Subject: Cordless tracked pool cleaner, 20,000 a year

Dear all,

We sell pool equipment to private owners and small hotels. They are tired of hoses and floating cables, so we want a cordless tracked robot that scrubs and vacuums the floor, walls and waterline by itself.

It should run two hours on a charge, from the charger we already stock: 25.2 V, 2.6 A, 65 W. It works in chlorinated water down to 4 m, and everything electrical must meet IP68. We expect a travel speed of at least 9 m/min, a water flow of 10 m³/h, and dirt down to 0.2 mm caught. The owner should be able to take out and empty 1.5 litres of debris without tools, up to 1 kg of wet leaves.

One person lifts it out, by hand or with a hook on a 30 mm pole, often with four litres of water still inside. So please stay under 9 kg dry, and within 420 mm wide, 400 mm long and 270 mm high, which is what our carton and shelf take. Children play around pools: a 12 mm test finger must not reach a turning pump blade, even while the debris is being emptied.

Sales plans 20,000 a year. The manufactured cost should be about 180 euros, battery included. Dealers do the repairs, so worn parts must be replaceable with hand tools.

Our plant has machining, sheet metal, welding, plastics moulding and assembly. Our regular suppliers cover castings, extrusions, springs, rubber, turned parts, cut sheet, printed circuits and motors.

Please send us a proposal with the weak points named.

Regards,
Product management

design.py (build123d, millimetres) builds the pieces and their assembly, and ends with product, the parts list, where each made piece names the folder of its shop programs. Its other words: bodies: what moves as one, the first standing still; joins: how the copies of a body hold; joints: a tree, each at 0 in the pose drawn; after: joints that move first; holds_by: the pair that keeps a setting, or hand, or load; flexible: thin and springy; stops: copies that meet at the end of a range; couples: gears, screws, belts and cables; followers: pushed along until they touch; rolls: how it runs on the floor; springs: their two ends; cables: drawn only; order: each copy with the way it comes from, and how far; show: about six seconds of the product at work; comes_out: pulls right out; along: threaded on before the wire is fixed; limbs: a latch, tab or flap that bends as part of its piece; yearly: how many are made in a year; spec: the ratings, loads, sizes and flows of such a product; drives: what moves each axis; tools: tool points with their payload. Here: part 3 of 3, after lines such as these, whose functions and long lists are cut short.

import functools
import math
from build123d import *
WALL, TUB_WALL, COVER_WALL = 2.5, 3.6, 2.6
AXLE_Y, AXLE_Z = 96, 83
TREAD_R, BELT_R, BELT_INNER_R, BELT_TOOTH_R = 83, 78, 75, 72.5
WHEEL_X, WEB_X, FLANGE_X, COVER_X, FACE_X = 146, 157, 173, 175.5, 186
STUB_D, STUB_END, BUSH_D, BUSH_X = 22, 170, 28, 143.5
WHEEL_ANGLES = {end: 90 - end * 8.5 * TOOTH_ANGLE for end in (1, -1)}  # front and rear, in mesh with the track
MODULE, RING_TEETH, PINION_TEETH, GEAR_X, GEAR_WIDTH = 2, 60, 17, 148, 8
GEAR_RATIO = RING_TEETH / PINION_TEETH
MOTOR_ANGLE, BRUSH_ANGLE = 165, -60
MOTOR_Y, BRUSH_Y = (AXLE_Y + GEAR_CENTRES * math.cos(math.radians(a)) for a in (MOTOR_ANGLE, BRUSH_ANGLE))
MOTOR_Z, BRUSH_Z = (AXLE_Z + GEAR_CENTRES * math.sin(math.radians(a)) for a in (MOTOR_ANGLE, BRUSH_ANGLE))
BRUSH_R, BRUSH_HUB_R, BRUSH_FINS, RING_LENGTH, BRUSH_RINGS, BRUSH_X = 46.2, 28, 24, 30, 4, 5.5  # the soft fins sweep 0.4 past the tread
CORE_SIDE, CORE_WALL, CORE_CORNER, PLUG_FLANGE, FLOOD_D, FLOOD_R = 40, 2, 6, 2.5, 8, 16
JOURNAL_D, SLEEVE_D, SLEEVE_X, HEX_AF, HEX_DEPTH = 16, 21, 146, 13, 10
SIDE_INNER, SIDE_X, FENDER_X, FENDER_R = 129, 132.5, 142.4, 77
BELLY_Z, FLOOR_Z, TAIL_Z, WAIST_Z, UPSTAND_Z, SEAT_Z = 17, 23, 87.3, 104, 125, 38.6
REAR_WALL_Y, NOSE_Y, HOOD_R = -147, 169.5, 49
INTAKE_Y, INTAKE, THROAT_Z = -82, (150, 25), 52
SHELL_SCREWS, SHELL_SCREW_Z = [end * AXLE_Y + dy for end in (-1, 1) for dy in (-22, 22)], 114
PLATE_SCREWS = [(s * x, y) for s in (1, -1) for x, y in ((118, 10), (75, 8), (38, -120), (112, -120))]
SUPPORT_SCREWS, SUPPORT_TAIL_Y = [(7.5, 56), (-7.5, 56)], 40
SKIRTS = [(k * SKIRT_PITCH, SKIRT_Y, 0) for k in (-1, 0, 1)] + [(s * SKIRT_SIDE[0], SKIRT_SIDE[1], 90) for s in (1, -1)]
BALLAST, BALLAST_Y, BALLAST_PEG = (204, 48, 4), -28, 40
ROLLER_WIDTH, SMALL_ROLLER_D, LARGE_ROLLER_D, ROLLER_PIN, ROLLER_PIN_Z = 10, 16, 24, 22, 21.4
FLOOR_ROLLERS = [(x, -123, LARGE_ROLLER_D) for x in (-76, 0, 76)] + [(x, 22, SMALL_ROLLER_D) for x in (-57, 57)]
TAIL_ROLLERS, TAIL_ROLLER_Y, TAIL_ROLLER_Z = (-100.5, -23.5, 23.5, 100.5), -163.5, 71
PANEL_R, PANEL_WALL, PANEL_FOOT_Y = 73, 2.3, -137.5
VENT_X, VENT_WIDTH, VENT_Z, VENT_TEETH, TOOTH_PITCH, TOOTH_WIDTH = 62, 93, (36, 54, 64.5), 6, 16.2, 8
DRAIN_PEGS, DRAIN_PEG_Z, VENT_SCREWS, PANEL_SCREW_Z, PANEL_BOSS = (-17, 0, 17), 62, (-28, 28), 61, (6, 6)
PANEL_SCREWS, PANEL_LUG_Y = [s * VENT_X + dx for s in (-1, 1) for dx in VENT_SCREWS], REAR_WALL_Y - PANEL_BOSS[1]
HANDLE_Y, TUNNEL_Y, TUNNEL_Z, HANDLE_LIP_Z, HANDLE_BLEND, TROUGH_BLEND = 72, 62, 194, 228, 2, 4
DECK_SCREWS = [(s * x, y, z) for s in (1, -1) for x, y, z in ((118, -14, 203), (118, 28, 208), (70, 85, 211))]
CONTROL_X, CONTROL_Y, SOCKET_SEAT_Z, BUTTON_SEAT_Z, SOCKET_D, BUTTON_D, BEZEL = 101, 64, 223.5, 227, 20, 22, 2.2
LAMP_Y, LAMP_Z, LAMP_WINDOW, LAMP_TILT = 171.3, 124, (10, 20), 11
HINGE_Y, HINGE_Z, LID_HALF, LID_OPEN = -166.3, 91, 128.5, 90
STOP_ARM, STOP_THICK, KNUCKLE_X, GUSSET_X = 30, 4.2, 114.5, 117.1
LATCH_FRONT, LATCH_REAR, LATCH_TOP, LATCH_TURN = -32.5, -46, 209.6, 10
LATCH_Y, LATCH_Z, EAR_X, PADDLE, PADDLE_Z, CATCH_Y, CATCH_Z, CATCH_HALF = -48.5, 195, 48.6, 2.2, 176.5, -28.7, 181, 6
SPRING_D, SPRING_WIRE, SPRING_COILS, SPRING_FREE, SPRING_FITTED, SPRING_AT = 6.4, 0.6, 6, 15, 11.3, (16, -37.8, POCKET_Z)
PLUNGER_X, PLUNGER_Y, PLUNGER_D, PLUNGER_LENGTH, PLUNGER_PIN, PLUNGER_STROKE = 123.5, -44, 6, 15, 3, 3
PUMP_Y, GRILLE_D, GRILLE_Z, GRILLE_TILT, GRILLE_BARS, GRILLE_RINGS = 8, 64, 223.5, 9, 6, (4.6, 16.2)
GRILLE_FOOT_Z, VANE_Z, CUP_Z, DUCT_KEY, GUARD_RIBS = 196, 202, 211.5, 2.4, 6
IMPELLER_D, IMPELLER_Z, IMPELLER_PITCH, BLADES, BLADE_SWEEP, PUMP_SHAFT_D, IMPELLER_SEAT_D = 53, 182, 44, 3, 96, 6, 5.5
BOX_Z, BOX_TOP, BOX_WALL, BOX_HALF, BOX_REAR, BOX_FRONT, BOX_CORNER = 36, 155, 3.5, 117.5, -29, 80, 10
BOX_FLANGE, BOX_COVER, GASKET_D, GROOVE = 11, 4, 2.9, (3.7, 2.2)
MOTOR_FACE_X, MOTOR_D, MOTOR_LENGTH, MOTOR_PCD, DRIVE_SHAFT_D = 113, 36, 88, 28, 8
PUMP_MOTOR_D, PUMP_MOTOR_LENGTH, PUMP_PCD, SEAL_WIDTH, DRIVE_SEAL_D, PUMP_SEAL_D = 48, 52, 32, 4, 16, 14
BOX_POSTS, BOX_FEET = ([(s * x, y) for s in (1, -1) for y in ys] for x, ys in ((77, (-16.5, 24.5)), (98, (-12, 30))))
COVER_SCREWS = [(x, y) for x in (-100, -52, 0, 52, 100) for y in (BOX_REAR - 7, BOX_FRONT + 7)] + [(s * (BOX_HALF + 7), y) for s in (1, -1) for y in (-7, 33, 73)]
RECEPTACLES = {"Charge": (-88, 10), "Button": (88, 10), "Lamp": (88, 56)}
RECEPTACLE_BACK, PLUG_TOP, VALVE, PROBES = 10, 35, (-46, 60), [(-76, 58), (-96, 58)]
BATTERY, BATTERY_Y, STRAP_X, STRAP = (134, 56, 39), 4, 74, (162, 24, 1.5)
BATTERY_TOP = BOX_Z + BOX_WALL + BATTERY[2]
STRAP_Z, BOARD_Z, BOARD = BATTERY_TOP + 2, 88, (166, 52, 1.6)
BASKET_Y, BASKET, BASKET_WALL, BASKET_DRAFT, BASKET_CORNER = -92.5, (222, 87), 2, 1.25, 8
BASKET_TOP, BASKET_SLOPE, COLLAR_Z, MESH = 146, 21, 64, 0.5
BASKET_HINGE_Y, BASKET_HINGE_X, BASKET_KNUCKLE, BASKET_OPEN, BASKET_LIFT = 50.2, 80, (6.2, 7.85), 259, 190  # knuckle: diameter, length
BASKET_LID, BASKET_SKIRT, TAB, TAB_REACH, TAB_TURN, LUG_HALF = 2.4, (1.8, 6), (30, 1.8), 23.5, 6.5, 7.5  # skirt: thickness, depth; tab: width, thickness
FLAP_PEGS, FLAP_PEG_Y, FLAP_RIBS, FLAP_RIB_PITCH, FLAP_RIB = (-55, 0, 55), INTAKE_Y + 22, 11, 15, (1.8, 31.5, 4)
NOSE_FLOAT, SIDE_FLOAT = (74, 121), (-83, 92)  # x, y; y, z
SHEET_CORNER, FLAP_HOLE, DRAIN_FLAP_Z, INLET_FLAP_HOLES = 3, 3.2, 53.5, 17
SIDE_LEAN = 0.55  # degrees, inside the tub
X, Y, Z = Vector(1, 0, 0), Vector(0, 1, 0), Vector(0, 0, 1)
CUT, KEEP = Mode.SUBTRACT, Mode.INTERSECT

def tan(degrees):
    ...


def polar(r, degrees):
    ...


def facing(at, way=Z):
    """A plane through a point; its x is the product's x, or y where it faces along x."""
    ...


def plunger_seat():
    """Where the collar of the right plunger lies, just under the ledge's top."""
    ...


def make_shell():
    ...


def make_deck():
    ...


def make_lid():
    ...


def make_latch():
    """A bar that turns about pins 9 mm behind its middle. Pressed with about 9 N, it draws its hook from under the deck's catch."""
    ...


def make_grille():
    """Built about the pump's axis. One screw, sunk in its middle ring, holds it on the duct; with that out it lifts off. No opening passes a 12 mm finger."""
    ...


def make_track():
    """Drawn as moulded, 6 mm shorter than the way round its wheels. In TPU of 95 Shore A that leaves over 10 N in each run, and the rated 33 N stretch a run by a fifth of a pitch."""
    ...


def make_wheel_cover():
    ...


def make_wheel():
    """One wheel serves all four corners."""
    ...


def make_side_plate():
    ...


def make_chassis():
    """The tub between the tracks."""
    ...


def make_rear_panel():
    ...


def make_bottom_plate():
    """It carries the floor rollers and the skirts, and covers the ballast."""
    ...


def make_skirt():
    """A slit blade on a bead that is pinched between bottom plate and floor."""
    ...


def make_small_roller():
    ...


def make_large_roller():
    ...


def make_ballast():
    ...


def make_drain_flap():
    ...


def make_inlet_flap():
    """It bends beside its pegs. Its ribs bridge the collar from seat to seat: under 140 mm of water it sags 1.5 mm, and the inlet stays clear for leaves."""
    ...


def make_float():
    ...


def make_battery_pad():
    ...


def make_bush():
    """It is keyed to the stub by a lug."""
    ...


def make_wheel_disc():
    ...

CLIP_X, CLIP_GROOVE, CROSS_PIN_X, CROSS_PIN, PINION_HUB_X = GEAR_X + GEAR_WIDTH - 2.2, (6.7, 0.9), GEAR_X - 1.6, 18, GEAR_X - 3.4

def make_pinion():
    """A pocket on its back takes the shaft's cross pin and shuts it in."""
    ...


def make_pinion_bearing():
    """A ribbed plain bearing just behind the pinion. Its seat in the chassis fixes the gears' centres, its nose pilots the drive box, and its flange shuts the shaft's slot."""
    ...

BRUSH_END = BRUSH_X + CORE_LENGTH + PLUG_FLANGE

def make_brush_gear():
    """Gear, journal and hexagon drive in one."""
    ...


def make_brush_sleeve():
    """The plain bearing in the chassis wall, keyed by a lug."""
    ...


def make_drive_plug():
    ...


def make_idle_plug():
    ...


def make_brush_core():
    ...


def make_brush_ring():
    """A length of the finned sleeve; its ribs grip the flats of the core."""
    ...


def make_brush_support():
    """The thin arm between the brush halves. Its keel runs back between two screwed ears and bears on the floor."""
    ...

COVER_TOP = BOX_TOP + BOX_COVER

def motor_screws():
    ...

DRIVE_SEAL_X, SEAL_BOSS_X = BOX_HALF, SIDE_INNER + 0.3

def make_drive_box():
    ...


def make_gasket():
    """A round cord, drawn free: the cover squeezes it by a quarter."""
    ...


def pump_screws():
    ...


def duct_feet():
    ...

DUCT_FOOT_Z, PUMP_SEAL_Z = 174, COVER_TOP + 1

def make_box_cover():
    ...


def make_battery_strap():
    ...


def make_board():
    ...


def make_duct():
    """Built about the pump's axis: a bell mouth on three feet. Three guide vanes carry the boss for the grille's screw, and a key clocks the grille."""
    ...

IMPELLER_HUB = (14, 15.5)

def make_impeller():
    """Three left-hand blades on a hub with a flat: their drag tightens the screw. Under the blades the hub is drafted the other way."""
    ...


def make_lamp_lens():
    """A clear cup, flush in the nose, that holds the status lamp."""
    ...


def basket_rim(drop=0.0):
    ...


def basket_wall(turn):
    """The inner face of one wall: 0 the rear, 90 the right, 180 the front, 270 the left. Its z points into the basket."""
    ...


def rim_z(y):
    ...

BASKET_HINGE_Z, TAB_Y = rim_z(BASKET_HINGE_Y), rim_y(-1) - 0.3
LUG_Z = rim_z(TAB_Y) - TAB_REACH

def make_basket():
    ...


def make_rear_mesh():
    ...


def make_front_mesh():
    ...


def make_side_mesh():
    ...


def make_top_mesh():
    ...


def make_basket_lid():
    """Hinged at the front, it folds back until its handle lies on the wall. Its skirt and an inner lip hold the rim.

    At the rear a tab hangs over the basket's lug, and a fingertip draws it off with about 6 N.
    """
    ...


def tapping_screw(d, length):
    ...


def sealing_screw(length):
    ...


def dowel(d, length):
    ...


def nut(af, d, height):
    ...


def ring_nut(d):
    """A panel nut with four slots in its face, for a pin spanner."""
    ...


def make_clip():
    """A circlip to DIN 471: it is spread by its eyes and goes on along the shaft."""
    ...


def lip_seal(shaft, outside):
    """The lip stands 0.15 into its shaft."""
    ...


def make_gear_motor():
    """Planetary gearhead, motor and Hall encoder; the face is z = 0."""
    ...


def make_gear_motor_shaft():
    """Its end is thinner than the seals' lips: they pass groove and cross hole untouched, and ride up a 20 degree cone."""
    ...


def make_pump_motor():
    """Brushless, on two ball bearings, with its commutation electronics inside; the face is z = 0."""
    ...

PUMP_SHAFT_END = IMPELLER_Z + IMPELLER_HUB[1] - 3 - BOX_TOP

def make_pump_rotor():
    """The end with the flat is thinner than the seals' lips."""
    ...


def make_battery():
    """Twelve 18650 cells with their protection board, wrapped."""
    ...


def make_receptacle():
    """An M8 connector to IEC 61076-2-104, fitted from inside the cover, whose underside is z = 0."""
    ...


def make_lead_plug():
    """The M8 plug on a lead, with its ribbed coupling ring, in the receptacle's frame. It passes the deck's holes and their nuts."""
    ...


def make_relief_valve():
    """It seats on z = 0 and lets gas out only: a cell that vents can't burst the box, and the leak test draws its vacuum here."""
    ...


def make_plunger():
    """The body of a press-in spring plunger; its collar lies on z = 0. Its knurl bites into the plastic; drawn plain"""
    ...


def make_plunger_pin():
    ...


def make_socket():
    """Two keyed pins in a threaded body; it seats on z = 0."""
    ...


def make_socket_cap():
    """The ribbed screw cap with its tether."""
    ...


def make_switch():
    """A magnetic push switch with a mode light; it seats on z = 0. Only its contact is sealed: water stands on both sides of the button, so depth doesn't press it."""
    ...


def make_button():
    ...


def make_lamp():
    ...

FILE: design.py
def make_latch_spring():
    with BuildPart() as spring:
        with BuildSketch():
            Circle(SPRING_D / 2)
            Circle(SPRING_D / 2 - SPRING_WIRE, mode=CUT)
        extrude(amount=SPRING_FITTED)
    return spring.part


# ---------------------------------------------------------------- places
SIDES = (1, -1)  # right, left
WHEELS = [(s, end) for s in SIDES for end in (1, -1)]  # right front, right rear, left front, left rear


def on_side(s, y, z, turn=0, x=0):
    """A frame on an axis across the body, with its z pointing outward on that side."""
    return Plane((s * x, y, z), x_dir=Y * s, z_dir=X * s).location * Rot(Z=turn)


def seen_from(s, angle):
    return angle if s > 0 else 180 - angle


def wheel_place(s, end):
    return on_side(s, end * AXLE_Y, AXLE_Z, seen_from(s, WHEEL_ANGLES[end]))


def gear_turn(s, angle):
    """The turn that puts a small gear in mesh with the front wheel's ring gear."""
    step = 360 / RING_TEETH
    return seen_from(s, angle) + ((seen_from(s, WHEEL_ANGLES[1]) - seen_from(s, angle) + step / 2) % step - step / 2) * GEAR_RATIO


def motor_place(s, x=0):
    return on_side(s, MOTOR_Y, MOTOR_Z, gear_turn(s, MOTOR_ANGLE), x)


def brush_place(s, x=0):
    return on_side(s, BRUSH_Y, BRUSH_Z, gear_turn(s, BRUSH_ANGLE), x)


def seat(x, y, z, way=Z):
    """A screw's place: where its head bears, and the way the head points."""
    return facing((x, y, z), way).location


ROLLER_AXES = [(x, TAIL_ROLLER_Y, TAIL_ROLLER_Z) for x in TAIL_ROLLERS] + [(x, y, ROLLER_PIN_Z) for x, y, d in sorted(FLOOR_ROLLERS, key=lambda r: r[2])]
ROLLERS = [f"Small roller-{k}" for k in range(1, 7)] + [f"Large roller-{k}" for k in range(1, 4)]
FLOAT_SPOTS = [Pos(s * NOSE_FLOAT[0], NOSE_FLOAT[1], BRUSH_Z + HOOD_R + TUB_WALL) for s in SIDES]
FLOAT_SPOTS += [seat(s * (SIDE_INNER + (SIDE_FLOAT[1] - 10) * tan(SIDE_LEAN)), *SIDE_FLOAT, Vector(-s, 0, tan(SIDE_LEAN))) for s in SIDES]
BASKET_AT = Pos(0, BASKET_Y, 0)
PLUNGERS = [(s * PLUNGER_X, PLUNGER_Y, plunger_seat().Z) for s in SIDES]
CONTROLS = {"socket": (-CONTROL_X, CONTROL_Y, SOCKET_SEAT_Z), "button": (CONTROL_X, CONTROL_Y, BUTTON_SEAT_Z)}

if __name__ == "__main__":
    track, wheel, wheel_cover, side_plate, bush, disc = make_track(), make_wheel(), make_wheel_cover(), make_side_plate(), make_bush(), make_wheel_disc()
    pinion, brush_gear, sleeve, drive_plug, idle_plug = make_pinion(), make_brush_gear(), make_brush_sleeve(), make_drive_plug(), make_idle_plug()
    core, ring, skirt, small_roller, large_roller = make_brush_core(), make_brush_ring(), make_skirt(), make_small_roller(), make_large_roller()
    drain_flap, foam_float, side_mesh = make_drain_flap(), make_float(), make_side_mesh()
    gear_motor, motor_shaft, clip, pinion_bearing = make_gear_motor(), make_gear_motor_shaft(), make_clip(), make_pinion_bearing()
    receptacle, lead_plug, plunger, plunger_pin = make_receptacle(), make_lead_plug(), make_plunger(), make_plunger_pin()
    drive_seal, pump_seal, cover_nut, probe_nut = lip_seal(DRIVE_SHAFT_D, DRIVE_SEAL_D), lip_seal(PUMP_SHAFT_D, PUMP_SEAL_D), nut(15, 12, 3), nut(5.5, 3, 4)
    short_screw, long_screw, wheel_screw, small_screw = tapping_screw(3.5, 9.5), tapping_screw(3.5, 13), tapping_screw(4.2, 16), tapping_screw(2.9, 9.5)
    m3_screw, roller_pin, hinge_pin, latch_pin = sealing_screw(10), dowel(3, ROLLER_PIN), dowel(3, 24), dowel(3, 10)
    cross_pin, basket_pin = dowel(3, CROSS_PIN), dowel(3, 16)
    assembly = Compound(children=[
        Location() * make_chassis(),  # Chassis-1
        Location() * make_rear_panel(),  # Rear panel-1
        Location() * make_bottom_plate(),  # Bottom plate-1
        Location() * make_shell(),  # Shell-1
        Location() * make_deck(),  # Deck-1
        Location() * make_lid(),  # Lid-1
        Location() * make_latch(),  # Latch-1
        Pos(SPRING_AT) * make_latch_spring(),  # Latch spring-1
        *[on_side(s, LATCH_Y, LATCH_Z, x=EAR_X - 2.8) * latch_pin for s in SIDES],  # Latch pin
        *[Pos(at) * plunger for at in PLUNGERS],  # Lid plunger
        *[Pos(at) * plunger_pin for at in PLUNGERS],  # Plunger pin
        *[on_side(s, HINGE_Y, HINGE_Z, x=KNUCKLE_X + 0.7) * hinge_pin for s in SIDES],  # Hinge pin
        Pos(0, PUMP_Y, 0) * make_grille(),  # Grille-1
        seat(0, PUMP_Y, CUP_Z + 2.2) * short_screw,  # Grille screw-1
        Pos(CONTROLS["socket"]) * make_socket(),  # Charging socket-1
        Pos(CONTROLS["socket"]) * Rot(Z=215) * make_socket_cap(),  # Socket cap-1
        Pos(CONTROLS["socket"]) * Pos(Z=-WALL - 4) * ring_nut(SOCKET_D),  # Socket nut-1
        Pos(CONTROLS["button"]) * make_switch(),  # Switch-1
        Pos(CONTROLS["button"]) * make_button(),  # Button-1
        Pos(CONTROLS["button"]) * Pos(Z=-WALL - 4) * ring_nut(BUTTON_D),  # Switch nut-1
        seat(0, LAMP_Y, LAMP_Z, Y) * make_lamp_lens(),  # Lamp lens-1
        seat(0, LAMP_Y, LAMP_Z, Y) * make_lamp(),  # Status lamp-1
        *[on_side(s, 0, AXLE_Z) * track for s in SIDES],  # Track
        *[on_side(s, 0, AXLE_Z) * side_plate for s in SIDES],  # Side plate
        *[wheel_place(s, end) * wheel for s, end in WHEELS],  # Wheel
        *[wheel_place(s, end) * wheel_cover for s, end in WHEELS],  # Wheel cover
        *[on_side(s, end * AXLE_Y, AXLE_Z, seen_from(s, 45) - 45) * bush for s, end in WHEELS],  # Bush
        *[on_side(s, end * AXLE_Y, AXLE_Z, -90) * disc for s, end in WHEELS],  # Wheel disc
        *[on_side(s, end * AXLE_Y, AXLE_Z, x=STUB_END + WALL) * wheel_screw for s, end in WHEELS],  # Wheel screw
        *[on_side(s, MOTOR_Y, MOTOR_Z) * pinion_bearing for s in SIDES],  # Pinion bearing
        *[motor_place(s) * pinion for s in SIDES],  # Pinion
        *[motor_place(s, CROSS_PIN_X) * Rot(Y=90) * Pos(Z=-CROSS_PIN / 2) * cross_pin for s in SIDES],  # Cross pin
        *[motor_place(s, CLIP_X) * clip for s in SIDES],  # Pinion clip
        *[brush_place(s) * brush_gear for s in SIDES],  # Brush gear
        *[on_side(s, BRUSH_Y, BRUSH_Z) * sleeve for s in SIDES],  # Brush bearing
        *[brush_place(s, BRUSH_END) * drive_plug for s in SIDES],  # Drive plug
        *[brush_place(s, BRUSH_X - PLUG_FLANGE) * Rot(X=180) * idle_plug for s in SIDES],  # Idle plug
        *[brush_place(s, BRUSH_X) * core for s in SIDES],  # Brush core
        *[brush_place(s, BRUSH_X + k * RING_LENGTH) * ring for s in SIDES for k in range(BRUSH_RINGS)],  # Brush ring
        *[brush_place(s, BRUSH_END - HEX_DEPTH + 3) * long_screw for s in SIDES],  # Brush screw
        Location() * make_brush_support(),  # Brush support-1
        on_side(1, BRUSH_Y, BRUSH_Z, x=-16) * dowel(6, 32),  # Brush pin-1
        *[seat(x, y, FLOOR_Z - WALL + 0.05, -Z) * short_screw for x, y in SUPPORT_SCREWS],  # Support screw
        *[on_side(1, y, z, x=x) * small_roller for x, y, z in ROLLER_AXES[:6]],  # Small roller
        *[on_side(1, y, z, x=x) * large_roller for x, y, z in ROLLER_AXES[6:]],  # Large roller
        *[on_side(1, y, z, x=x - ROLLER_PIN / 2) * roller_pin for x, y, z in ROLLER_AXES],  # Roller pin
        *[Pos(x, y) * Rot(Z=turn) * skirt for x, y, turn in SKIRTS],  # Skirt
        *[seat(s * VENT_X, REAR_WALL_Y, DRAIN_FLAP_Z, -Y) * drain_flap for s in SIDES],  # Drain flap
        Pos(0, BALLAST_Y, FLOOR_Z - BALLAST[2]) * make_ballast(),  # Ballast-1
        *[spot * foam_float for spot in FLOAT_SPOTS],  # Float
        *[seat(x, y, FLOOR_Z - 2, -Z) * short_screw for x, y in PLATE_SCREWS],  # Plate screw
        *[seat(x, PANEL_LUG_Y - PANEL_WALL, PANEL_SCREW_Z, -Y) * small_screw for x in PANEL_SCREWS],  # Panel screw
        *[on_side(s, y, SHELL_SCREW_Z, x=FENDER_X - 0.27) * short_screw for s in SIDES for y in SHELL_SCREWS],  # Shell screw
        *[seat(x, y, z - WALL, -Z) * short_screw for x, y, z in DECK_SCREWS],  # Deck screw
        Location() * make_drive_box(),  # Drive box-1
        Pos(Z=BOX_TOP - GROOVE[1] + GASKET_D / 2) * make_gasket(),  # Gasket-1
        Location() * make_box_cover(),  # Box cover-1
        *[seat(x, y, COVER_TOP) * long_screw for x, y in COVER_SCREWS],  # Cover screw
        *[seat(x, y, BOX_Z - WALL, -Z) * long_screw for x, y in BOX_FEET],  # Box screw
        *[on_side(s, MOTOR_Y, MOTOR_Z, x=MOTOR_FACE_X) * gear_motor for s in SIDES],  # Gear motor
        *[motor_place(s, MOTOR_FACE_X) * motor_shaft for s in SIDES],  # Gear motor shaft
        *[on_side(s, y, z, x=BOX_HALF) * m3_screw for s in SIDES for y, z in motor_screws()],  # Motor screw
        *[on_side(s, MOTOR_Y, MOTOR_Z, x=DRIVE_SEAL_X + k * SEAL_WIDTH) * drive_seal for s in SIDES for k in (0, 1)],  # Drive seal
        Pos(0, PUMP_Y, BOX_TOP) * make_pump_motor(),  # Pump motor-1
        Pos(0, PUMP_Y, BOX_TOP) * make_pump_rotor(),  # Pump rotor-1
        *[seat(x, y, COVER_TOP) * m3_screw for x, y in pump_screws()],  # Pump screw
        *[Pos(0, PUMP_Y, PUMP_SEAL_Z + k * SEAL_WIDTH) * pump_seal for k in (0, 1)],  # Pump seal
        Pos(0, PUMP_Y, 0) * make_impeller(),  # Impeller-1
        seat(0, PUMP_Y, IMPELLER_Z + IMPELLER_HUB[1]) * m3_screw,  # Impeller screw-1
        Pos(0, PUMP_Y, 0) * make_duct(),  # Duct-1
        *[seat(x, y, DUCT_FOOT_Z + WALL) * long_screw for x, y in duct_feet()],  # Duct screw
        seat(*RECEPTACLES["Charge"], BOX_TOP) * receptacle,  # Charge receptacle-1
        seat(*RECEPTACLES["Button"], BOX_TOP) * receptacle,  # Button receptacle-1
        seat(*RECEPTACLES["Lamp"], BOX_TOP) * receptacle,  # Lamp receptacle-1
        seat(*RECEPTACLES["Charge"], BOX_TOP) * lead_plug,  # Charge plug-1
        seat(*RECEPTACLES["Button"], BOX_TOP) * lead_plug,  # Button plug-1
        seat(*RECEPTACLES["Lamp"], BOX_TOP) * lead_plug,  # Lamp plug-1
        seat(*VALVE, COVER_TOP) * make_relief_valve(),  # Relief valve-1
        *[seat(x, y, COVER_TOP) * cover_nut for x, y in RECEPTACLES.values()],  # Cover nut
        seat(*VALVE, BOX_TOP, -Z) * cover_nut,  # Cover nut-4
        *[seat(x, y, COVER_TOP) * m3_screw for x, y in PROBES],  # Water probe
        *[seat(x, y, BOX_TOP, -Z) * probe_nut for x, y in PROBES],  # Probe nut
        Pos(0, BATTERY_Y, BOX_Z + BOX_WALL) * make_battery(),  # Battery-1
        Pos(0, BATTERY_Y, BATTERY_TOP) * make_battery_pad(),  # Battery pad-1
        Pos(0, BATTERY_Y, STRAP_Z) * make_battery_strap(),  # Battery strap-1
        *[seat(s * STRAP_X, BATTERY_Y, STRAP_Z + STRAP[2]) * short_screw for s in SIDES],  # Strap screw
        Pos(0, BATTERY_Y, BOARD_Z) * make_board(),  # Main board-1
        *[seat(x, y, BOARD_Z + BOARD[2]) * small_screw for x, y in BOX_POSTS],  # Board screw
        BASKET_AT * make_basket(),  # Basket-1
        BASKET_AT * make_basket_lid(),  # Basket lid-1
        *[on_side(s, BASKET_Y + BASKET_HINGE_Y, BASKET_HINGE_Z, x=BASKET_HINGE_X - 8) * basket_pin for s in SIDES],  # Basket pin
        BASKET_AT * basket_wall(0) * make_rear_mesh(),  # Rear mesh-1
        BASKET_AT * basket_wall(180) * make_front_mesh(),  # Front mesh-1
        BASKET_AT * basket_wall(90) * side_mesh,  # Side mesh-1
        BASKET_AT * basket_wall(270) * Pos(Z=MESH) * Rot(Y=180) * side_mesh,  # Side mesh-2
        BASKET_AT * basket_rim(MESH).location * make_top_mesh(),  # Top mesh-1
        Pos(0, FLAP_PEG_Y - INLET_FLAP_HOLES, COLLAR_Z) * make_inlet_flap(),  # Inlet flap-1
    ])


# ---------------------------------------------------------------- the product
def made(name, material, finish, **more):
    return {name: {"folder": name.lower().replace(" ", "_"), "material": material, "finish": finish, **more}}


def stainless(size, *names):
    return {name: {"bought": size, "material": "stainless steel 316", "finish": "stainless steel"} for name in names}


def thread(male, d, pitch, z0, z1, x=0, y=0):
    return {"male": male, "d": d, "pitch": pitch, "from": [x, y, z0], "to": [x, y, z1]}


def face_threads(circle, depth):
    return [thread(False, 3, 0.5, 0, -depth, *polar(circle / 2, 45 + 90 * k)) for k in range(4)]


def copies(name, first, last=None):
    return [f"{name}-{k}" for k in (range(first, last + 1) if last else range(1, first + 1))]


def put(names, way=None, travel=40, **more):
    return {"put": [names] if isinstance(names, str) else names, **({"from": list(way), "travel": travel} if way is not None else {}), **more}


def group(name, *steps):
    return {"group": name, "steps": list(steps)}


def hinge(name, on, at, axis=X, **more):
    return {"name": name, "type": "hinge", "on": on, "moves": name, "at": list(at), "axis": list(axis), **more}


def cable(d, colour, *points):
    return {"d": d, "finish": f"{colour} rubber", "through": [["frame", list(at), list(way)] for at, way in points]}


NAVY, BLUE, GREY, PALE = "#1c2052 plastic", "#5577b0 plastic", "#6b6b70 plastic", "#cfcdd3 plastic"
BLACK, WHITE = "#101012 plastic", "#e8e8e8 plastic"
GEAR_MOTOR = "planetary gear motor 36 mm, 24 V 12 W, 51:1, 85 rpm, 0.8 N m, Hall encoder, 8 mm cross-drilled stainless shaft"
PUMP_MOTOR = "brushless pump motor 48 mm, 24 V 50 W, 3100 rpm, 0.13 N m, driver inside, 6 mm stainless shaft"
SWITCH = "magnetic push switch 22 mm, flooded plunger over a potted reed contact, 5 N, IP68 to 5 m, with mode LED and potted lead, 24 V 0.5 A"
PLUNGER = "spring plunger 6 x 15, knurled press-in body, stainless, 3 mm stroke, 4 to 7 N"
LEAD_PINS = {"Charge": 3, "Button": 4, "Lamp": 5}  # each plug fits its own receptacle only
SIDE_NAMES = {1: "right", -1: "left"}
WHEEL_SPEED = 360 * 11000 / 60 / (2 * math.pi * TREAD_R)  # degrees a second at 11 m/min

# Plugs on the main board: x, y on the board
PLUGS = {"battery": (-62, -18), "charge": (-72, 9), "probes": (-43, -16), "left motor": (-56, 21), "right motor": (56, 21), "pump": (60, -18), "button": (74, -7), "lamp": (73, 8)}


def plug(name):
    return (PLUGS[name][0], BATTERY_Y + PLUGS[name][1], BOARD_Z + BOARD[2]), Z


def under_cover(name):
    """The end of a receptacle's pigtail."""
    return (*RECEPTACLES[name], BOX_TOP - RECEPTACLE_BACK), Z


def over_cover(name):
    """Where a lead leaves its plug."""
    return (*RECEPTACLES[name], BOX_TOP + PLUG_TOP), Z

def top_loop(s):
    """The slack of a lead to the deck lies over the brush hood."""
    return [((s * 101, 23, 205), (s * 0.8, 1, -0.1)), ((s * 120, 64, 180), (0, 1, -0.4)), ((s * 120, 98, 172), Y), ((s * 102, 116, 170), -X * s), ((s * 86, 96, 172), -Y)]


def side_steps(s):
    """What goes on from one side, after the shell."""
    n, out = 1 + (s < 0), X * s
    pair = lambda name: copies(name, 2 * n - 1, 2 * n)
    name, radial = SIDE_NAMES[s] + " track set", (motor_place(s) * Pos(X)).position - motor_place(s).position
    return [put(copies("Shell screw", 4 * n - 3, 4 * n), out), put(f"Hinge pin-{n}", out), put(f"Cross pin-{n}", radial, 20), put(f"Pinion-{n}", out),
            put(f"Pinion clip-{n}", out, 30), put(pair("Bush"), out), put(f"Side plate-{n}", out, 70),
            group(name, put(pair("Wheel")), put(f"Track-{n}", -out)), put("@" + name, out, 50),
            put(pair("Wheel disc"), out), put(pair("Wheel screw"), out), put(pair("Wheel cover"), out)]


def brush_steps(s):
    n, out = 1 + (s < 0), X * s
    rings = copies("Brush ring", 4 * n - 3, 4 * n)
    return group(SIDE_NAMES[s] + " brush", put(f"Idle plug-{n}"), put(f"Brush core-{n}", out), *(put(name, out, 130) for name in rings), put(f"Drive plug-{n}", out))


def motor_steps(s):
    n, out = 1 + (s < 0), X * s
    return [put([f"Gear motor-{n}", f"Gear motor shaft-{n}"], path=[list(out * -44), [0, 0, 100]]), put(copies("Motor screw", 4 * n - 3, 4 * n), out),
            put(f"Drive seal-{2 * n - 1}", out, 50), put(f"Drive seal-{2 * n}", out, 50)]


product = {
    "name": "Cordless tracked pool cleaner",
    "yearly": 20000,
    "pieces": {
        **made("Chassis", "ABS", GREY), **made("Rear panel", "ABS", GREY), **made("Bottom plate", "ABS", GREY),
        **made("Shell", "ASA", NAVY), **made("Deck", "ASA", BLUE), **made("Grille", "ASA", BLUE),
        **made("Lid", "ASA", BLACK), **made("Latch", "acetal (POM)", BLACK), **made("Latch spring", "stainless steel 316", "stainless steel"),
        **made("Lamp lens", "PC", "clear"), **made("Track", "TPU", PALE), **made("Side plate", "ASA", BLUE),
        **made("Wheel", "acetal (POM)", BLACK), **made("Wheel cover", "ASA", BLUE), **made("Bush", "acetal (POM)", WHITE), **made("Wheel disc", "acetal (POM)", WHITE),
        **made("Pinion", "acetal (POM)", WHITE), **made("Pinion bearing", "acetal (POM)", WHITE),
        **made("Brush gear", "acetal (POM)", WHITE), **made("Brush bearing", "acetal (POM)", WHITE),
        **made("Drive plug", "acetal (POM)", WHITE), **made("Idle plug", "acetal (POM)", WHITE), **made("Brush core", "PVC", GREY),
        **made("Brush ring", "TPE", PALE), **made("Brush support", "acetal (POM)", BLACK),
        **made("Small roller", "acetal (POM)", GREY), **made("Large roller", "acetal (POM)", GREY), **made("Skirt", "TPE", GREY),
        **made("Drain flap", "rubber EPDM", GREY), **made("Ballast", "stainless steel 316", "stainless steel"), **made("Float", "foam", WHITE),
        # Gasket, battery pad and the skirts' beads are drawn free; fitted, they are squeezed by 24, 33 and 9%
        **made("Drive box", "PP-GF30", BLACK), **made("Box cover", "PP-GF30", BLACK), **made("Gasket", "silicone", "#c8502a plastic"),
        **made("Impeller", "PP-GF30", PALE), **made("Duct", "ABS", NAVY), **made("Battery pad", "foam", BLACK),
        **made("Battery strap", "galvanised steel DX51D", "zinc steel"), **made("Main board", "FR4", "green"),
        **made("Basket", "PP", WHITE), **made("Basket lid", "PP", WHITE), **made("Inlet flap", "silicone", PALE),
        # 180 micron woven polyester mesh, drawn as a closed sheet
        **made("Rear mesh", "fabric", PALE), **made("Front mesh", "fabric", PALE), **made("Side mesh", "fabric", PALE), **made("Top mesh", "fabric", PALE),
        **stainless("TAPPING 3.5x9.5", "Support screw", "Plate screw", "Shell screw", "Deck screw", "Strap screw", "Grille screw"),
        **stainless("TAPPING 3.5x13", "Brush screw", "Cover screw", "Box screw", "Duct screw"),
        **stainless("TAPPING 4.2x16", "Wheel screw"), **stainless("TAPPING 2.9x9.5", "Board screw", "Panel screw"), **stainless("ISO7045 M3x10", "Impeller screw"),
        # The ridges of the grooved pins stand 0.25 over their diameter and bite into the plastic; drawn plain
        **stainless("grooved pin ISO 8745 3x10 A4", "Latch pin"), **stainless("grooved pin ISO 8745 3x16 A4", "Basket pin"), **stainless("grooved pin ISO 8745 3x24 A4", "Hinge pin"),
        **stainless("ISO2338 3x22", "Roller pin"), **stainless("ISO2338 3x18", "Cross pin"),
        **stainless("ISO2338 6x32", "Brush pin"), **stainless("ISO10511 M3", "Probe nut"),
        "Pinion clip": {"bought": "circlip DIN 471 7x0.8, stainless", "material": "stainless steel 316", "finish": "stainless steel", "flexible": True},
        **stainless(PLUNGER, "Lid plunger", "Plunger pin"),
        # Sealing screws, receptacles, plugs, valve and socket seal on O-rings of their own, which are not drawn
        **{name: {**piece, "threads": [thread(True, 3, 0.5, 0, -10)]}
           for name, piece in stainless("sealing screw M3x10 A4, O-ring under its head", "Motor screw", "Pump screw", "Water probe").items()},
        "Gear motor": {"bought": GEAR_MOTOR, "finish": "zinc steel", "grams": 400, "threads": face_threads(MOTOR_PCD, 7)},
        "Gear motor shaft": {"bought": GEAR_MOTOR, "finish": "stainless steel", "material": "stainless steel 316", "grams": 25},
        "Pump motor": {"bought": PUMP_MOTOR, "finish": "blackened steel", "grams": 330, "threads": face_threads(PUMP_PCD, 8)},
        "Pump rotor": {"bought": PUMP_MOTOR, "finish": "stainless steel", "material": "stainless steel 316", "grams": 120,
                       "threads": [thread(False, 3, 0.5, PUMP_SHAFT_END, PUMP_SHAFT_END - 9)]},
        "Drive seal": {"bought": "shaft lip seal 8x16x4 FKM", "material": "rubber FKM", "finish": "#5a3a2a plastic", "grams": 1.5},
        "Pump seal": {"bought": "shaft lip seal 6x14x4 FKM", "material": "rubber FKM", "finish": "#5a3a2a plastic", "grams": 1.2},
        "Battery": {"bought": "lithium-ion battery pack 6S2P 21.6 V 7000 mAh with protection board and thermistor", "finish": "#2a62c8 plastic", "grams": 648},
        **{f"{name} receptacle": {"bought": f"panel connector M8, {pins} pins, IP68, rear mount M12x1, O-ring seal under its flange, with pigtail, 30 V {4 if pins < 5 else 3} A",
                                  "material": "PA6", "finish": BLACK, "grams": 6, "threads": [thread(True, 12, 1, 0, 8), thread(True, 8, 1, 8, 16)]} for name, pins in LEAD_PINS.items()},
        **{f"{name} plug": {"bought": f"cable plug M8, {pins} pins, IP68, moulded on its lead, 30 V {4 if pins < 5 else 3} A", "material": "PA6", "finish": BLACK, "grams": 4,
                            "threads": [thread(False, 8, 1, 10, 16)]} for name, pins in LEAD_PINS.items()},
        "Relief valve": {"bought": "battery box relief valve M12x1, IP68, O-ring seal under its head, opens at 0.2 bar",
                         "material": "PA6", "finish": BLACK, "grams": 4, "threads": [thread(True, 12, 1, 0, -9)]},
        "Cover nut": {"bought": "panel nut M12x1", "material": "PA6", "finish": BLACK, "grams": 0.5, "threads": [thread(False, 12, 1, 0, 3)]},
        "Charging socket": {"bought": "panel socket M20, 2 pins, IP68, potted lead, 30 V 5 A", "material": "PA6", "finish": BLACK, "grams": 16,
                            "threads": [thread(True, SOCKET_D, 1, 0, -12), thread(True, SOCKET_D, 1, 2.5, 13)]},
        "Socket cap": {"bought": "sealing cap M20 with gasket and tether", "material": "PC", "finish": "clear", "grams": 6, "threads": [thread(False, SOCKET_D, 1, 2.5, 13)]},
        "Socket nut": {"bought": "slotted panel nut M20x1", "material": "PA6", "finish": BLACK, "grams": 1, "threads": [thread(False, SOCKET_D, 1, 0, 4)]},
        "Switch": {"bought": SWITCH, "material": "PA6", "finish": BLUE, "grams": 18, "threads": [thread(True, BUTTON_D, 1, 0, -14)]},
        "Button": {"bought": SWITCH, "material": "PC", "finish": WHITE, "grams": 4},
        "Switch nut": {"bought": "slotted panel nut M22x1", "material": "PA6", "finish": BLACK, "grams": 1, "threads": [thread(False, BUTTON_D, 1, 0, 4)]},
        "Status lamp": {"bought": "potted RGB LED lamp 3.3 V 20 mA IP68", "material": "PC", "finish": "#4a8cff plastic", "grams": 2},
    },
    "bodies": {
        "frame": ["Chassis-1"],
        **{f"{SIDE_NAMES[s]} {'track' if end > 0 else 'rear wheel'}": [f"Wheel-{k}", f"Wheel cover-{k}"] for k, (s, end) in enumerate(WHEELS, 1)},
        **{f"{SIDE_NAMES[s]} pinion": [f"Gear motor shaft-{n}", f"Cross pin-{n}", f"Pinion-{n}", f"Pinion clip-{n}"] for n, s in enumerate(SIDES, 1)},
        **{f"{SIDE_NAMES[s]} brush": [*(f"{name}-{n}" for name in ("Brush gear", "Drive plug", "Idle plug", "Brush core", "Brush screw")), *copies("Brush ring", 4 * n - 3, 4 * n)]
           for n, s in enumerate(SIDES, 1)},
        "impeller": ["Pump rotor-1", "Impeller-1", "Impeller screw-1"],
        "lid": ["Lid-1", "Latch spring-1", *copies("Latch pin", 2)],
        "latch": ["Latch-1"],
        "button": ["Button-1"],
        "basket": ["Basket-1", "Rear mesh-1", "Front mesh-1", *copies("Side mesh", 2), "Inlet flap-1", *copies("Basket pin", 2)],
        "basket lid": ["Basket lid-1", "Top mesh-1"],
        **{f"{name} plunger": [f"Plunger pin-{n}"] for n, name in enumerate(SIDE_NAMES.values(), 1)},
        **{f"roller {k}": [name] for k, name in enumerate(ROLLERS, 1)},
    },
    "joins": [
        *([seal, "Drive box-1", "press"] for seal in copies("Drive seal", 4)), *([seal, "Box cover-1", "press"] for seal in copies("Pump seal", 2)),
        # Brush and pinion bearings and the plugs are push fits: a lug or their square turns them, and their neighbours shut them in endwise
        *([f"{a}-{n}", b, how] for n in (1, 2) for a, b, how in (
            ("Hinge pin", "Chassis-1", "press"), ("Latch pin", "Lid-1", "press"), ("Brush bearing", "Chassis-1", "press"), ("Side plate", "Chassis-1", "snap"),
            ("Pinion bearing", "Chassis-1", "press"), ("Lid plunger", "Shell-1", "press"), ("Basket pin", "Basket-1", "press"), ("Pinion clip", f"Gear motor shaft-{n}", "snap"),
            ("Drain flap", "Chassis-1", "snap"), ("Drive plug", f"Brush core-{n}", "press"), ("Idle plug", f"Brush core-{n}", "press"))),
        *([name, "Chassis-1", "glue"] for name in copies("Float", len(FLOAT_SPOTS))),
        *([f"Wheel cover-{k}", f"Wheel-{k}", "snap"] for k in range(1, 5)),
        ["Brush pin-1", "Brush support-1", "press"], ["Lamp lens-1", "Shell-1", "glue"], ["Status lamp-1", "Lamp lens-1", "glue"],
        ["Battery pad-1", "Battery-1", "glue"], ["Inlet flap-1", "Basket-1", "snap"],
        # A hot tool melts the frame into the weave; the mesh itself doesn't melt
        ["Top mesh-1", "Basket lid-1", "weld"],
        *([mesh, "Basket-1", "weld"] for mesh in ("Rear mesh-1", "Front mesh-1", *copies("Side mesh", 2))),
    ],
    "joints": [
        *(joint for s, name in SIDE_NAMES.items() for joint in (
            hinge(f"{name} track", "frame", (s * WEB_X, AXLE_Y, AXLE_Z), -X), hinge(f"{name} rear wheel", "frame", (s * WEB_X, -AXLE_Y, AXLE_Z), -X),
            hinge(f"{name} pinion", "frame", (s * MOTOR_FACE_X, MOTOR_Y, MOTOR_Z), -X), hinge(f"{name} brush", "frame", (s * SIDE_X, BRUSH_Y, BRUSH_Z), -X))),
        hinge("impeller", "frame", (0, PUMP_Y, BOX_TOP), Z),
        hinge("latch", "lid", (0, LATCH_Y, LATCH_Z), -X, range=[0, LATCH_TURN]),
        # Wide open the lid lies on its stop by its own weight; the basket stands on its seats and the shut lid holds it down
        hinge("lid", "frame", (0, HINGE_Y, HINGE_Z), X, range=[0, LID_OPEN], after={"latch": LATCH_TURN}, holds_by="hand"),
        {"name": "basket", "type": "slide", "on": "frame", "moves": "basket", "at": [0, INTAKE_Y, THROAT_Z], "axis": [0, 0, 1], "range": [0, BASKET_LIFT],
         "comes_out": True, "holds_by": "hand", "after": {"latch": LATCH_TURN, "lid": LID_OPEN}},
        hinge("basket lid", "basket", (0, BASKET_Y + BASKET_HINGE_Y, BASKET_HINGE_Z), -X, range=[0, BASKET_OPEN], holds_by="hand",
              after={"latch": LATCH_TURN, "lid": LID_OPEN, "basket": BASKET_LIFT, "basket tab": TAB_TURN}),
        # The plungers lift the lid off its catch with 10 N at the latch, twice what holds the latch down, so that it can't catch again under the finger
        *({"name": f"{name} plunger", "type": "slide", "on": "frame", "moves": f"{name} plunger", "at": list(at), "axis": [0, 0, 1], "range": [0, PLUNGER_STROKE]}
          for at, name in zip(PLUNGERS, SIDE_NAMES.values())),
        {"name": "button", "type": "slide", "on": "frame", "moves": "button", "at": list(CONTROLS["button"]), "axis": [0, 0, -1], "range": [0, 1.2]},
        *(hinge(f"roller {k}", "frame", at, -X) for k, at in enumerate(ROLLER_AXES, 1)),
    ],
    "limbs": [{"name": "basket tab", "of": "Basket lid-1", "box": [[-TAB[0] / 2 - 0.5, TAB_Y - 6, LUG_Z - 10], [TAB[0] / 2 + 0.5, TAB_Y + 0.1, rim_z(TAB_Y) - 1]],
               "at": [0, BASKET_Y + TAB_Y - TAB[1], rim_z(TAB_Y) - 1], "axis": [-1, 0, 0], "range": [0, TAB_TURN],
               "after": {"latch": LATCH_TURN, "lid": LID_OPEN, "basket": BASKET_LIFT}}],
    "followers": [{"joint": f"{name} plunger", "between": [f"Plunger pin-{n}", "Lid-1"], "toward": 1} for n, name in enumerate(SIDE_NAMES.values(), 1)],
    "stops": [{"joint": "lid", "at": LID_OPEN, "between": ["Lid-1", "Shell-1"]}, {"joint": "latch", "at": 0, "between": ["Latch-1", "Lid-1"]},
              {"joint": "latch", "at": LATCH_TURN, "between": ["Latch-1", "Lid-1"]}, {"joint": "basket lid", "at": BASKET_OPEN, "between": ["Basket lid-1", "Basket-1"]}],
    "couples": [couple for n, name in enumerate(SIDE_NAMES.values(), 1) for couple in (
        {"follows": f"{name} pinion", "drive": f"{name} track", "ratio": GEAR_RATIO, "between": [f"Pinion-{n}", f"Wheel-{2 * n - 1}"]},
        {"follows": f"{name} brush", "drive": f"{name} track", "ratio": GEAR_RATIO, "between": [f"Brush gear-{n}", f"Wheel-{2 * n - 1}"]},
        {"follows": f"{name} rear wheel", "drive": f"{name} track", "between": [f"Wheel-{2 * n}", f"Wheel-{2 * n - 1}"], "belt": f"Track-{n}"})],
    "springs": [{"copy": "Latch spring-1", "from": ["lid", list(SPRING_AT)], "to": ["latch", list(Vector(SPRING_AT) + Z * SPRING_FITTED)]}],
    "drives": [
        *({"joint": f"{name} track", "by": [f"Gear motor-{n}", f"Gear motor shaft-{n}"], "rated": 2.5, "peak": 6, "speed": round(WHEEL_SPEED), "brake": False}
          for n, name in enumerate(SIDE_NAMES.values(), 1)),
        {"joint": "impeller", "by": ["Pump motor-1", "Pump rotor-1"], "rated": 0.13, "peak": 0.3, "speed": 2800 * 6, "brake": False}],
    "tools": [{"on": "Basket-1", "at": [0, BASKET_Y, 80], "payload_kg": 1}],  # a basket of wet leaves
    "rolls": {"along": [0, 1, 0], "wheels": [[f"{SIDE_NAMES[s]} {'track' if end > 0 else 'rear wheel'}", f"Wheel-{k}"] for k, (s, end) in enumerate(WHEELS, 1)], "driven_by": "right track"},
    # Supply: the pack gives 21.6 V (25.2 V full) through a 10 A fuse on the main board; the charger feeds it 2.6 A through the socket and two
    #   back-to-back transistors, which the controller turns on only while a charger is sensed and the pack's thermistor reads 5 to 40 C.
    #   It opens them for a moment each second, to see that the charger is still there. A 25 k bleed keeps the pins dead in water, and 470 ohms
    #   behind a silicon diode wake a pack that has shut itself off.
    #   A transistor latch, set by the button or the charger and held by the controller, switches all three drives.
    #   A step-down converter makes 3.3 V, 0.2 A for controller, inertial sensor, encoders and lamp. The pack's thermistor comes in on plug J1.
    # Track motors: one DRV8871 bridge each (0.5 A running, limited to 1 A, which is 6 N m at the wheel), six cores with the Hall encoder, plugs J3 and J4.
    # Pump: 2.1 A, 4 A peak, with speed and tacho lines to the driver in the motor, plug J5. It runs only while the probes are wet.
    # Socket: plug J2. Button and mode light: plug J6. Status lamp: plug J7. Each of these is the pigtail of a receptacle in the cover, so that the box
    #   is shut and leak-tested as a unit, and the top is plugged in from outside. Water probes: plug J8.
    # No lead crosses a joint. Each has a loop, so that the top and the box cover lift off while they are plugged in.
    "cables": [
        cable(4, "red", ((-BATTERY[0] / 2, -6, 60), -X), ((-96, -4, 90), Z), ((-79, -10, 111), (1, -0.3, 0)), (plug("battery")[0], -Z)),
        *(cable(3.5, "grey", plug(f"{name} motor"), ((s * 42, 38, 118), (-s, 1, 0.3)), ((s * 20, MOTOR_Y - s * 6, 122), -X * s), ((s * 7, MOTOR_Y - s * 6, 109), -Z),
                ((s * (MOTOR_FACE_X - MOTOR_LENGTH), MOTOR_Y - s * 6, MOTOR_Z), X * s)) for s, name in SIDE_NAMES.items()),
        cable(4, "grey", plug("pump"), ((50, 6, 130), Y), ((46, 48, 138), Y), ((24, 68, 138), -X), ((0, 48, 136), -Y), ((0, PUMP_Y + PUMP_MOTOR_D / 2, 136), -Y)),
        cable(4, "black", plug("charge"), ((-68, 42, 118), Y), ((-85, 62, 120), -X), ((-102, 42, 122), -Y), under_cover("Charge")),
        cable(4, "black", over_cover("Charge"), *top_loop(-1), ((-CONTROL_X, CONTROL_Y, SOCKET_SEAT_Z - 22), Z)),
        cable(4, "black", plug("button"), ((90, -10, 111), X), ((107, 8, 113), Y), ((107, 30, 116), Y), ((92, 47, 118), -X), ((78, 31, 120), (0, -1, 0.15)), under_cover("Button")),
        cable(4, "black", over_cover("Button"), *top_loop(1), ((CONTROL_X, CONTROL_Y, BUTTON_SEAT_Z - 24), Z)),
        cable(4, "black", plug("lamp"), ((62, 28, 124), (-0.5, 1, 0.2)), ((53, 54, 124), Y), ((69, 68, 124), (1, -0.15, 0)), under_cover("Lamp")),
        cable(4, "black", over_cover("Lamp"), ((75, 66, 205), (-1, 0.9, 0)), ((54, 98, 176), (-0.6, 0.8, -0.8)),
              ((-20, 104, 150), -X), ((-42, 118, 134), (0, 1, -0.6)), ((-22, 134, LAMP_Z), X), ((0, LAMP_Y - 13.8, LAMP_Z), Y)),
        *(cable(1.5, "white", ((plug("probes")[0][0] + 2.5 * k - 1.25, *plug("probes")[0][1:]), Z), ((-62, -17, 132 + 3 * k), -X), ((-105, 4, 134 + 3 * k), Y), ((x - 4, y - 16, 136 + 3 * k), Y), ((x, y, COVER_TOP - 10), Z))
          for k, (x, y) in enumerate(PROBES)),
    ],
    "order": [
        put("Chassis-1"), put(copies("Drain flap", 2), -Y),
        group("rear panel", put("Rear panel-1"), *(step for k in range(1, 5) for step in (
            group(f"tail roller {k}", put(f"Roller pin-{k}"), put(ROLLERS[k - 1], X)), put(f"@tail roller {k}", Y)))),
        put("@rear panel", -Y, 60), put(copies("Panel screw", len(PANEL_SCREWS)), -Y, 60),
        group("drive box", put("Drive box-1"), put("Battery-1", Z, 130), put("Battery pad-1", Z, 90), put("Battery strap-1", Z, 90), put(copies("Strap screw", 2), Z, 90),
              put("Main board-1", Z, 90), put(copies("Board screw", 4), Z, 90), *motor_steps(1), *motor_steps(-1), put("Gasket-1", Z),
              group("box cover", put("Box cover-1"), put(["Pump motor-1", "Pump rotor-1"], -Z, 60), put(copies("Pump screw", 4), Z), put("Pump seal-1", Z), put("Pump seal-2", Z),
                    put([f"{name} receptacle-1" for name in RECEPTACLES], -Z), put(copies("Cover nut", 3), Z), put("Relief valve-1", Z), put("Cover nut-4", -Z),
                    put(copies("Water probe", 2), Z), put(copies("Probe nut", 2), -Z)),
              put("@box cover", Z, 70), put(copies("Cover screw", len(COVER_SCREWS)), Z),
              put("Impeller-1", Z), put("Impeller screw-1", Z), put("Duct-1", Z), put(copies("Duct screw", 3), Z)),
        put("@drive box", Z, 110), put("Pinion bearing-1", X), put("Pinion bearing-2", -X), put(copies("Box screw", 4), -Z),
        group("brushes", put("Brush support-1"), put("Brush pin-1", X), brush_steps(1), put("@right brush", X), brush_steps(-1), put("@left brush", -X)),
        put("@brushes", -Z, 90), put(copies("Support screw", 2), -Z),
        *(put(f"{name}-{n}", X * s, 60) for n, s in enumerate(SIDES, 1) for name in ("Brush bearing", "Brush gear", "Brush screw")),
        group("bottom plate", put("Bottom plate-1"), put(copies("Skirt", 5), Z), put("Ballast-1", Z), *(step for k in range(5, 10) for step in (
            group(f"floor roller {k}", put(f"Roller pin-{k}"), put(ROLLERS[k - 1], X)), put(f"@floor roller {k}", Z)))),
        put("@bottom plate", -Z), put(copies("Plate screw", len(PLATE_SCREWS)), -Z),
        put(copies("Float", 2), Z), put("Float-3", -X), put("Float-4", X),
        group("basket", put("Basket-1"), put("Inlet flap-1", Z, 120), put("Rear mesh-1", path=[[0, 3, 0], [0, 0, 130]]), put("Front mesh-1", path=[[0, -3, 0], [0, 0, 130]]),
              put("Side mesh-1", path=[[-3, 0, 0], [0, 0, 130]]), put("Side mesh-2", path=[[3, 0, 0], [0, 0, 130]]),
              group("basket lid", put("Basket lid-1"), put("Top mesh-1", -Z)), put("@basket lid", Z), put("Basket pin-1", X, 20), put("Basket pin-2", -X, 20)),
        put("@basket", Z, 210),
        group("top", put("Shell-1"), put("Lamp lens-1", Y), put("Status lamp-1", -Y, 20), *(put([f"Lid plunger-{n}", f"Plunger pin-{n}"], Z) for n in (1, 2)),
              group("lid", put("Lid-1"), put("Latch spring-1", Z), put("Latch-1", Z), put("Latch pin-1", X, 12), put("Latch pin-2", -X, 12)),
              put("@lid", -Y, 60),
              group("deck", put("Deck-1"), put("Charging socket-1", Z), put("Socket nut-1", -Z), put("Socket cap-1", Z), put(["Switch-1", "Button-1"], Z), put("Switch nut-1", -Z)),
              put("@deck", Z, 60), put(copies("Deck screw", len(DECK_SCREWS)), -Z, 20)),
        # with the lid open, the shell comes off again past the hinge pins; the top hangs over the chassis on the slack of its leads while they are plugged in
        put([f"{name} plug-1" for name in RECEPTACLES], Z, 20), put("@top", Z, 150), put("Grille-1", Z), put("Grille screw-1", Z),
        *side_steps(1), *side_steps(-1),
    ],
    "show": [
        {"move": {"button": 1.2}, "seconds": 0.3}, {"move": {"button": 0}, "seconds": 0.2},
        {"move": {"right track": 250, "left track": 250, "impeller": 3600}, "seconds": 2, "steady": True},
        {"move": {"right track": 150, "left track": 350, "impeller": 5040}, "seconds": 0.8, "steady": True},
        {"move": {"latch": LATCH_TURN}, "seconds": 0.2}, {"move": {"lid": LID_OPEN}, "seconds": 0.7}, {"move": {"basket": BASKET_LIFT}, "seconds": 0.7},
        {"move": {"basket tab": TAB_TURN}, "seconds": 0.1}, {"move": {"basket lid": 110}, "seconds": 0.5}, {"move": {"basket lid": 0}, "seconds": 0.4}, {"move": {"basket tab": 0}, "seconds": 0.1},
        {"move": {"basket": 0}, "seconds": 0.5}, {"move": {"lid": 0}, "seconds": 0.5}, {"move": {"latch": 0}, "seconds": 0.1},
    ],
    "spec": {"size": [372, 360, 240], "grams": 7850, "volts": 21.6, "watts": 65, "ip": 68, "run_hours": 2,
             # Lifted by the handle with 4 litres of water still inside
             "loads": [{"on": "Deck-1", "newtons": 120, "way": [0, 0, 1], "at": [0, HANDLE_Y + 12, HANDLE_LIP_Z + 6]}]},
}
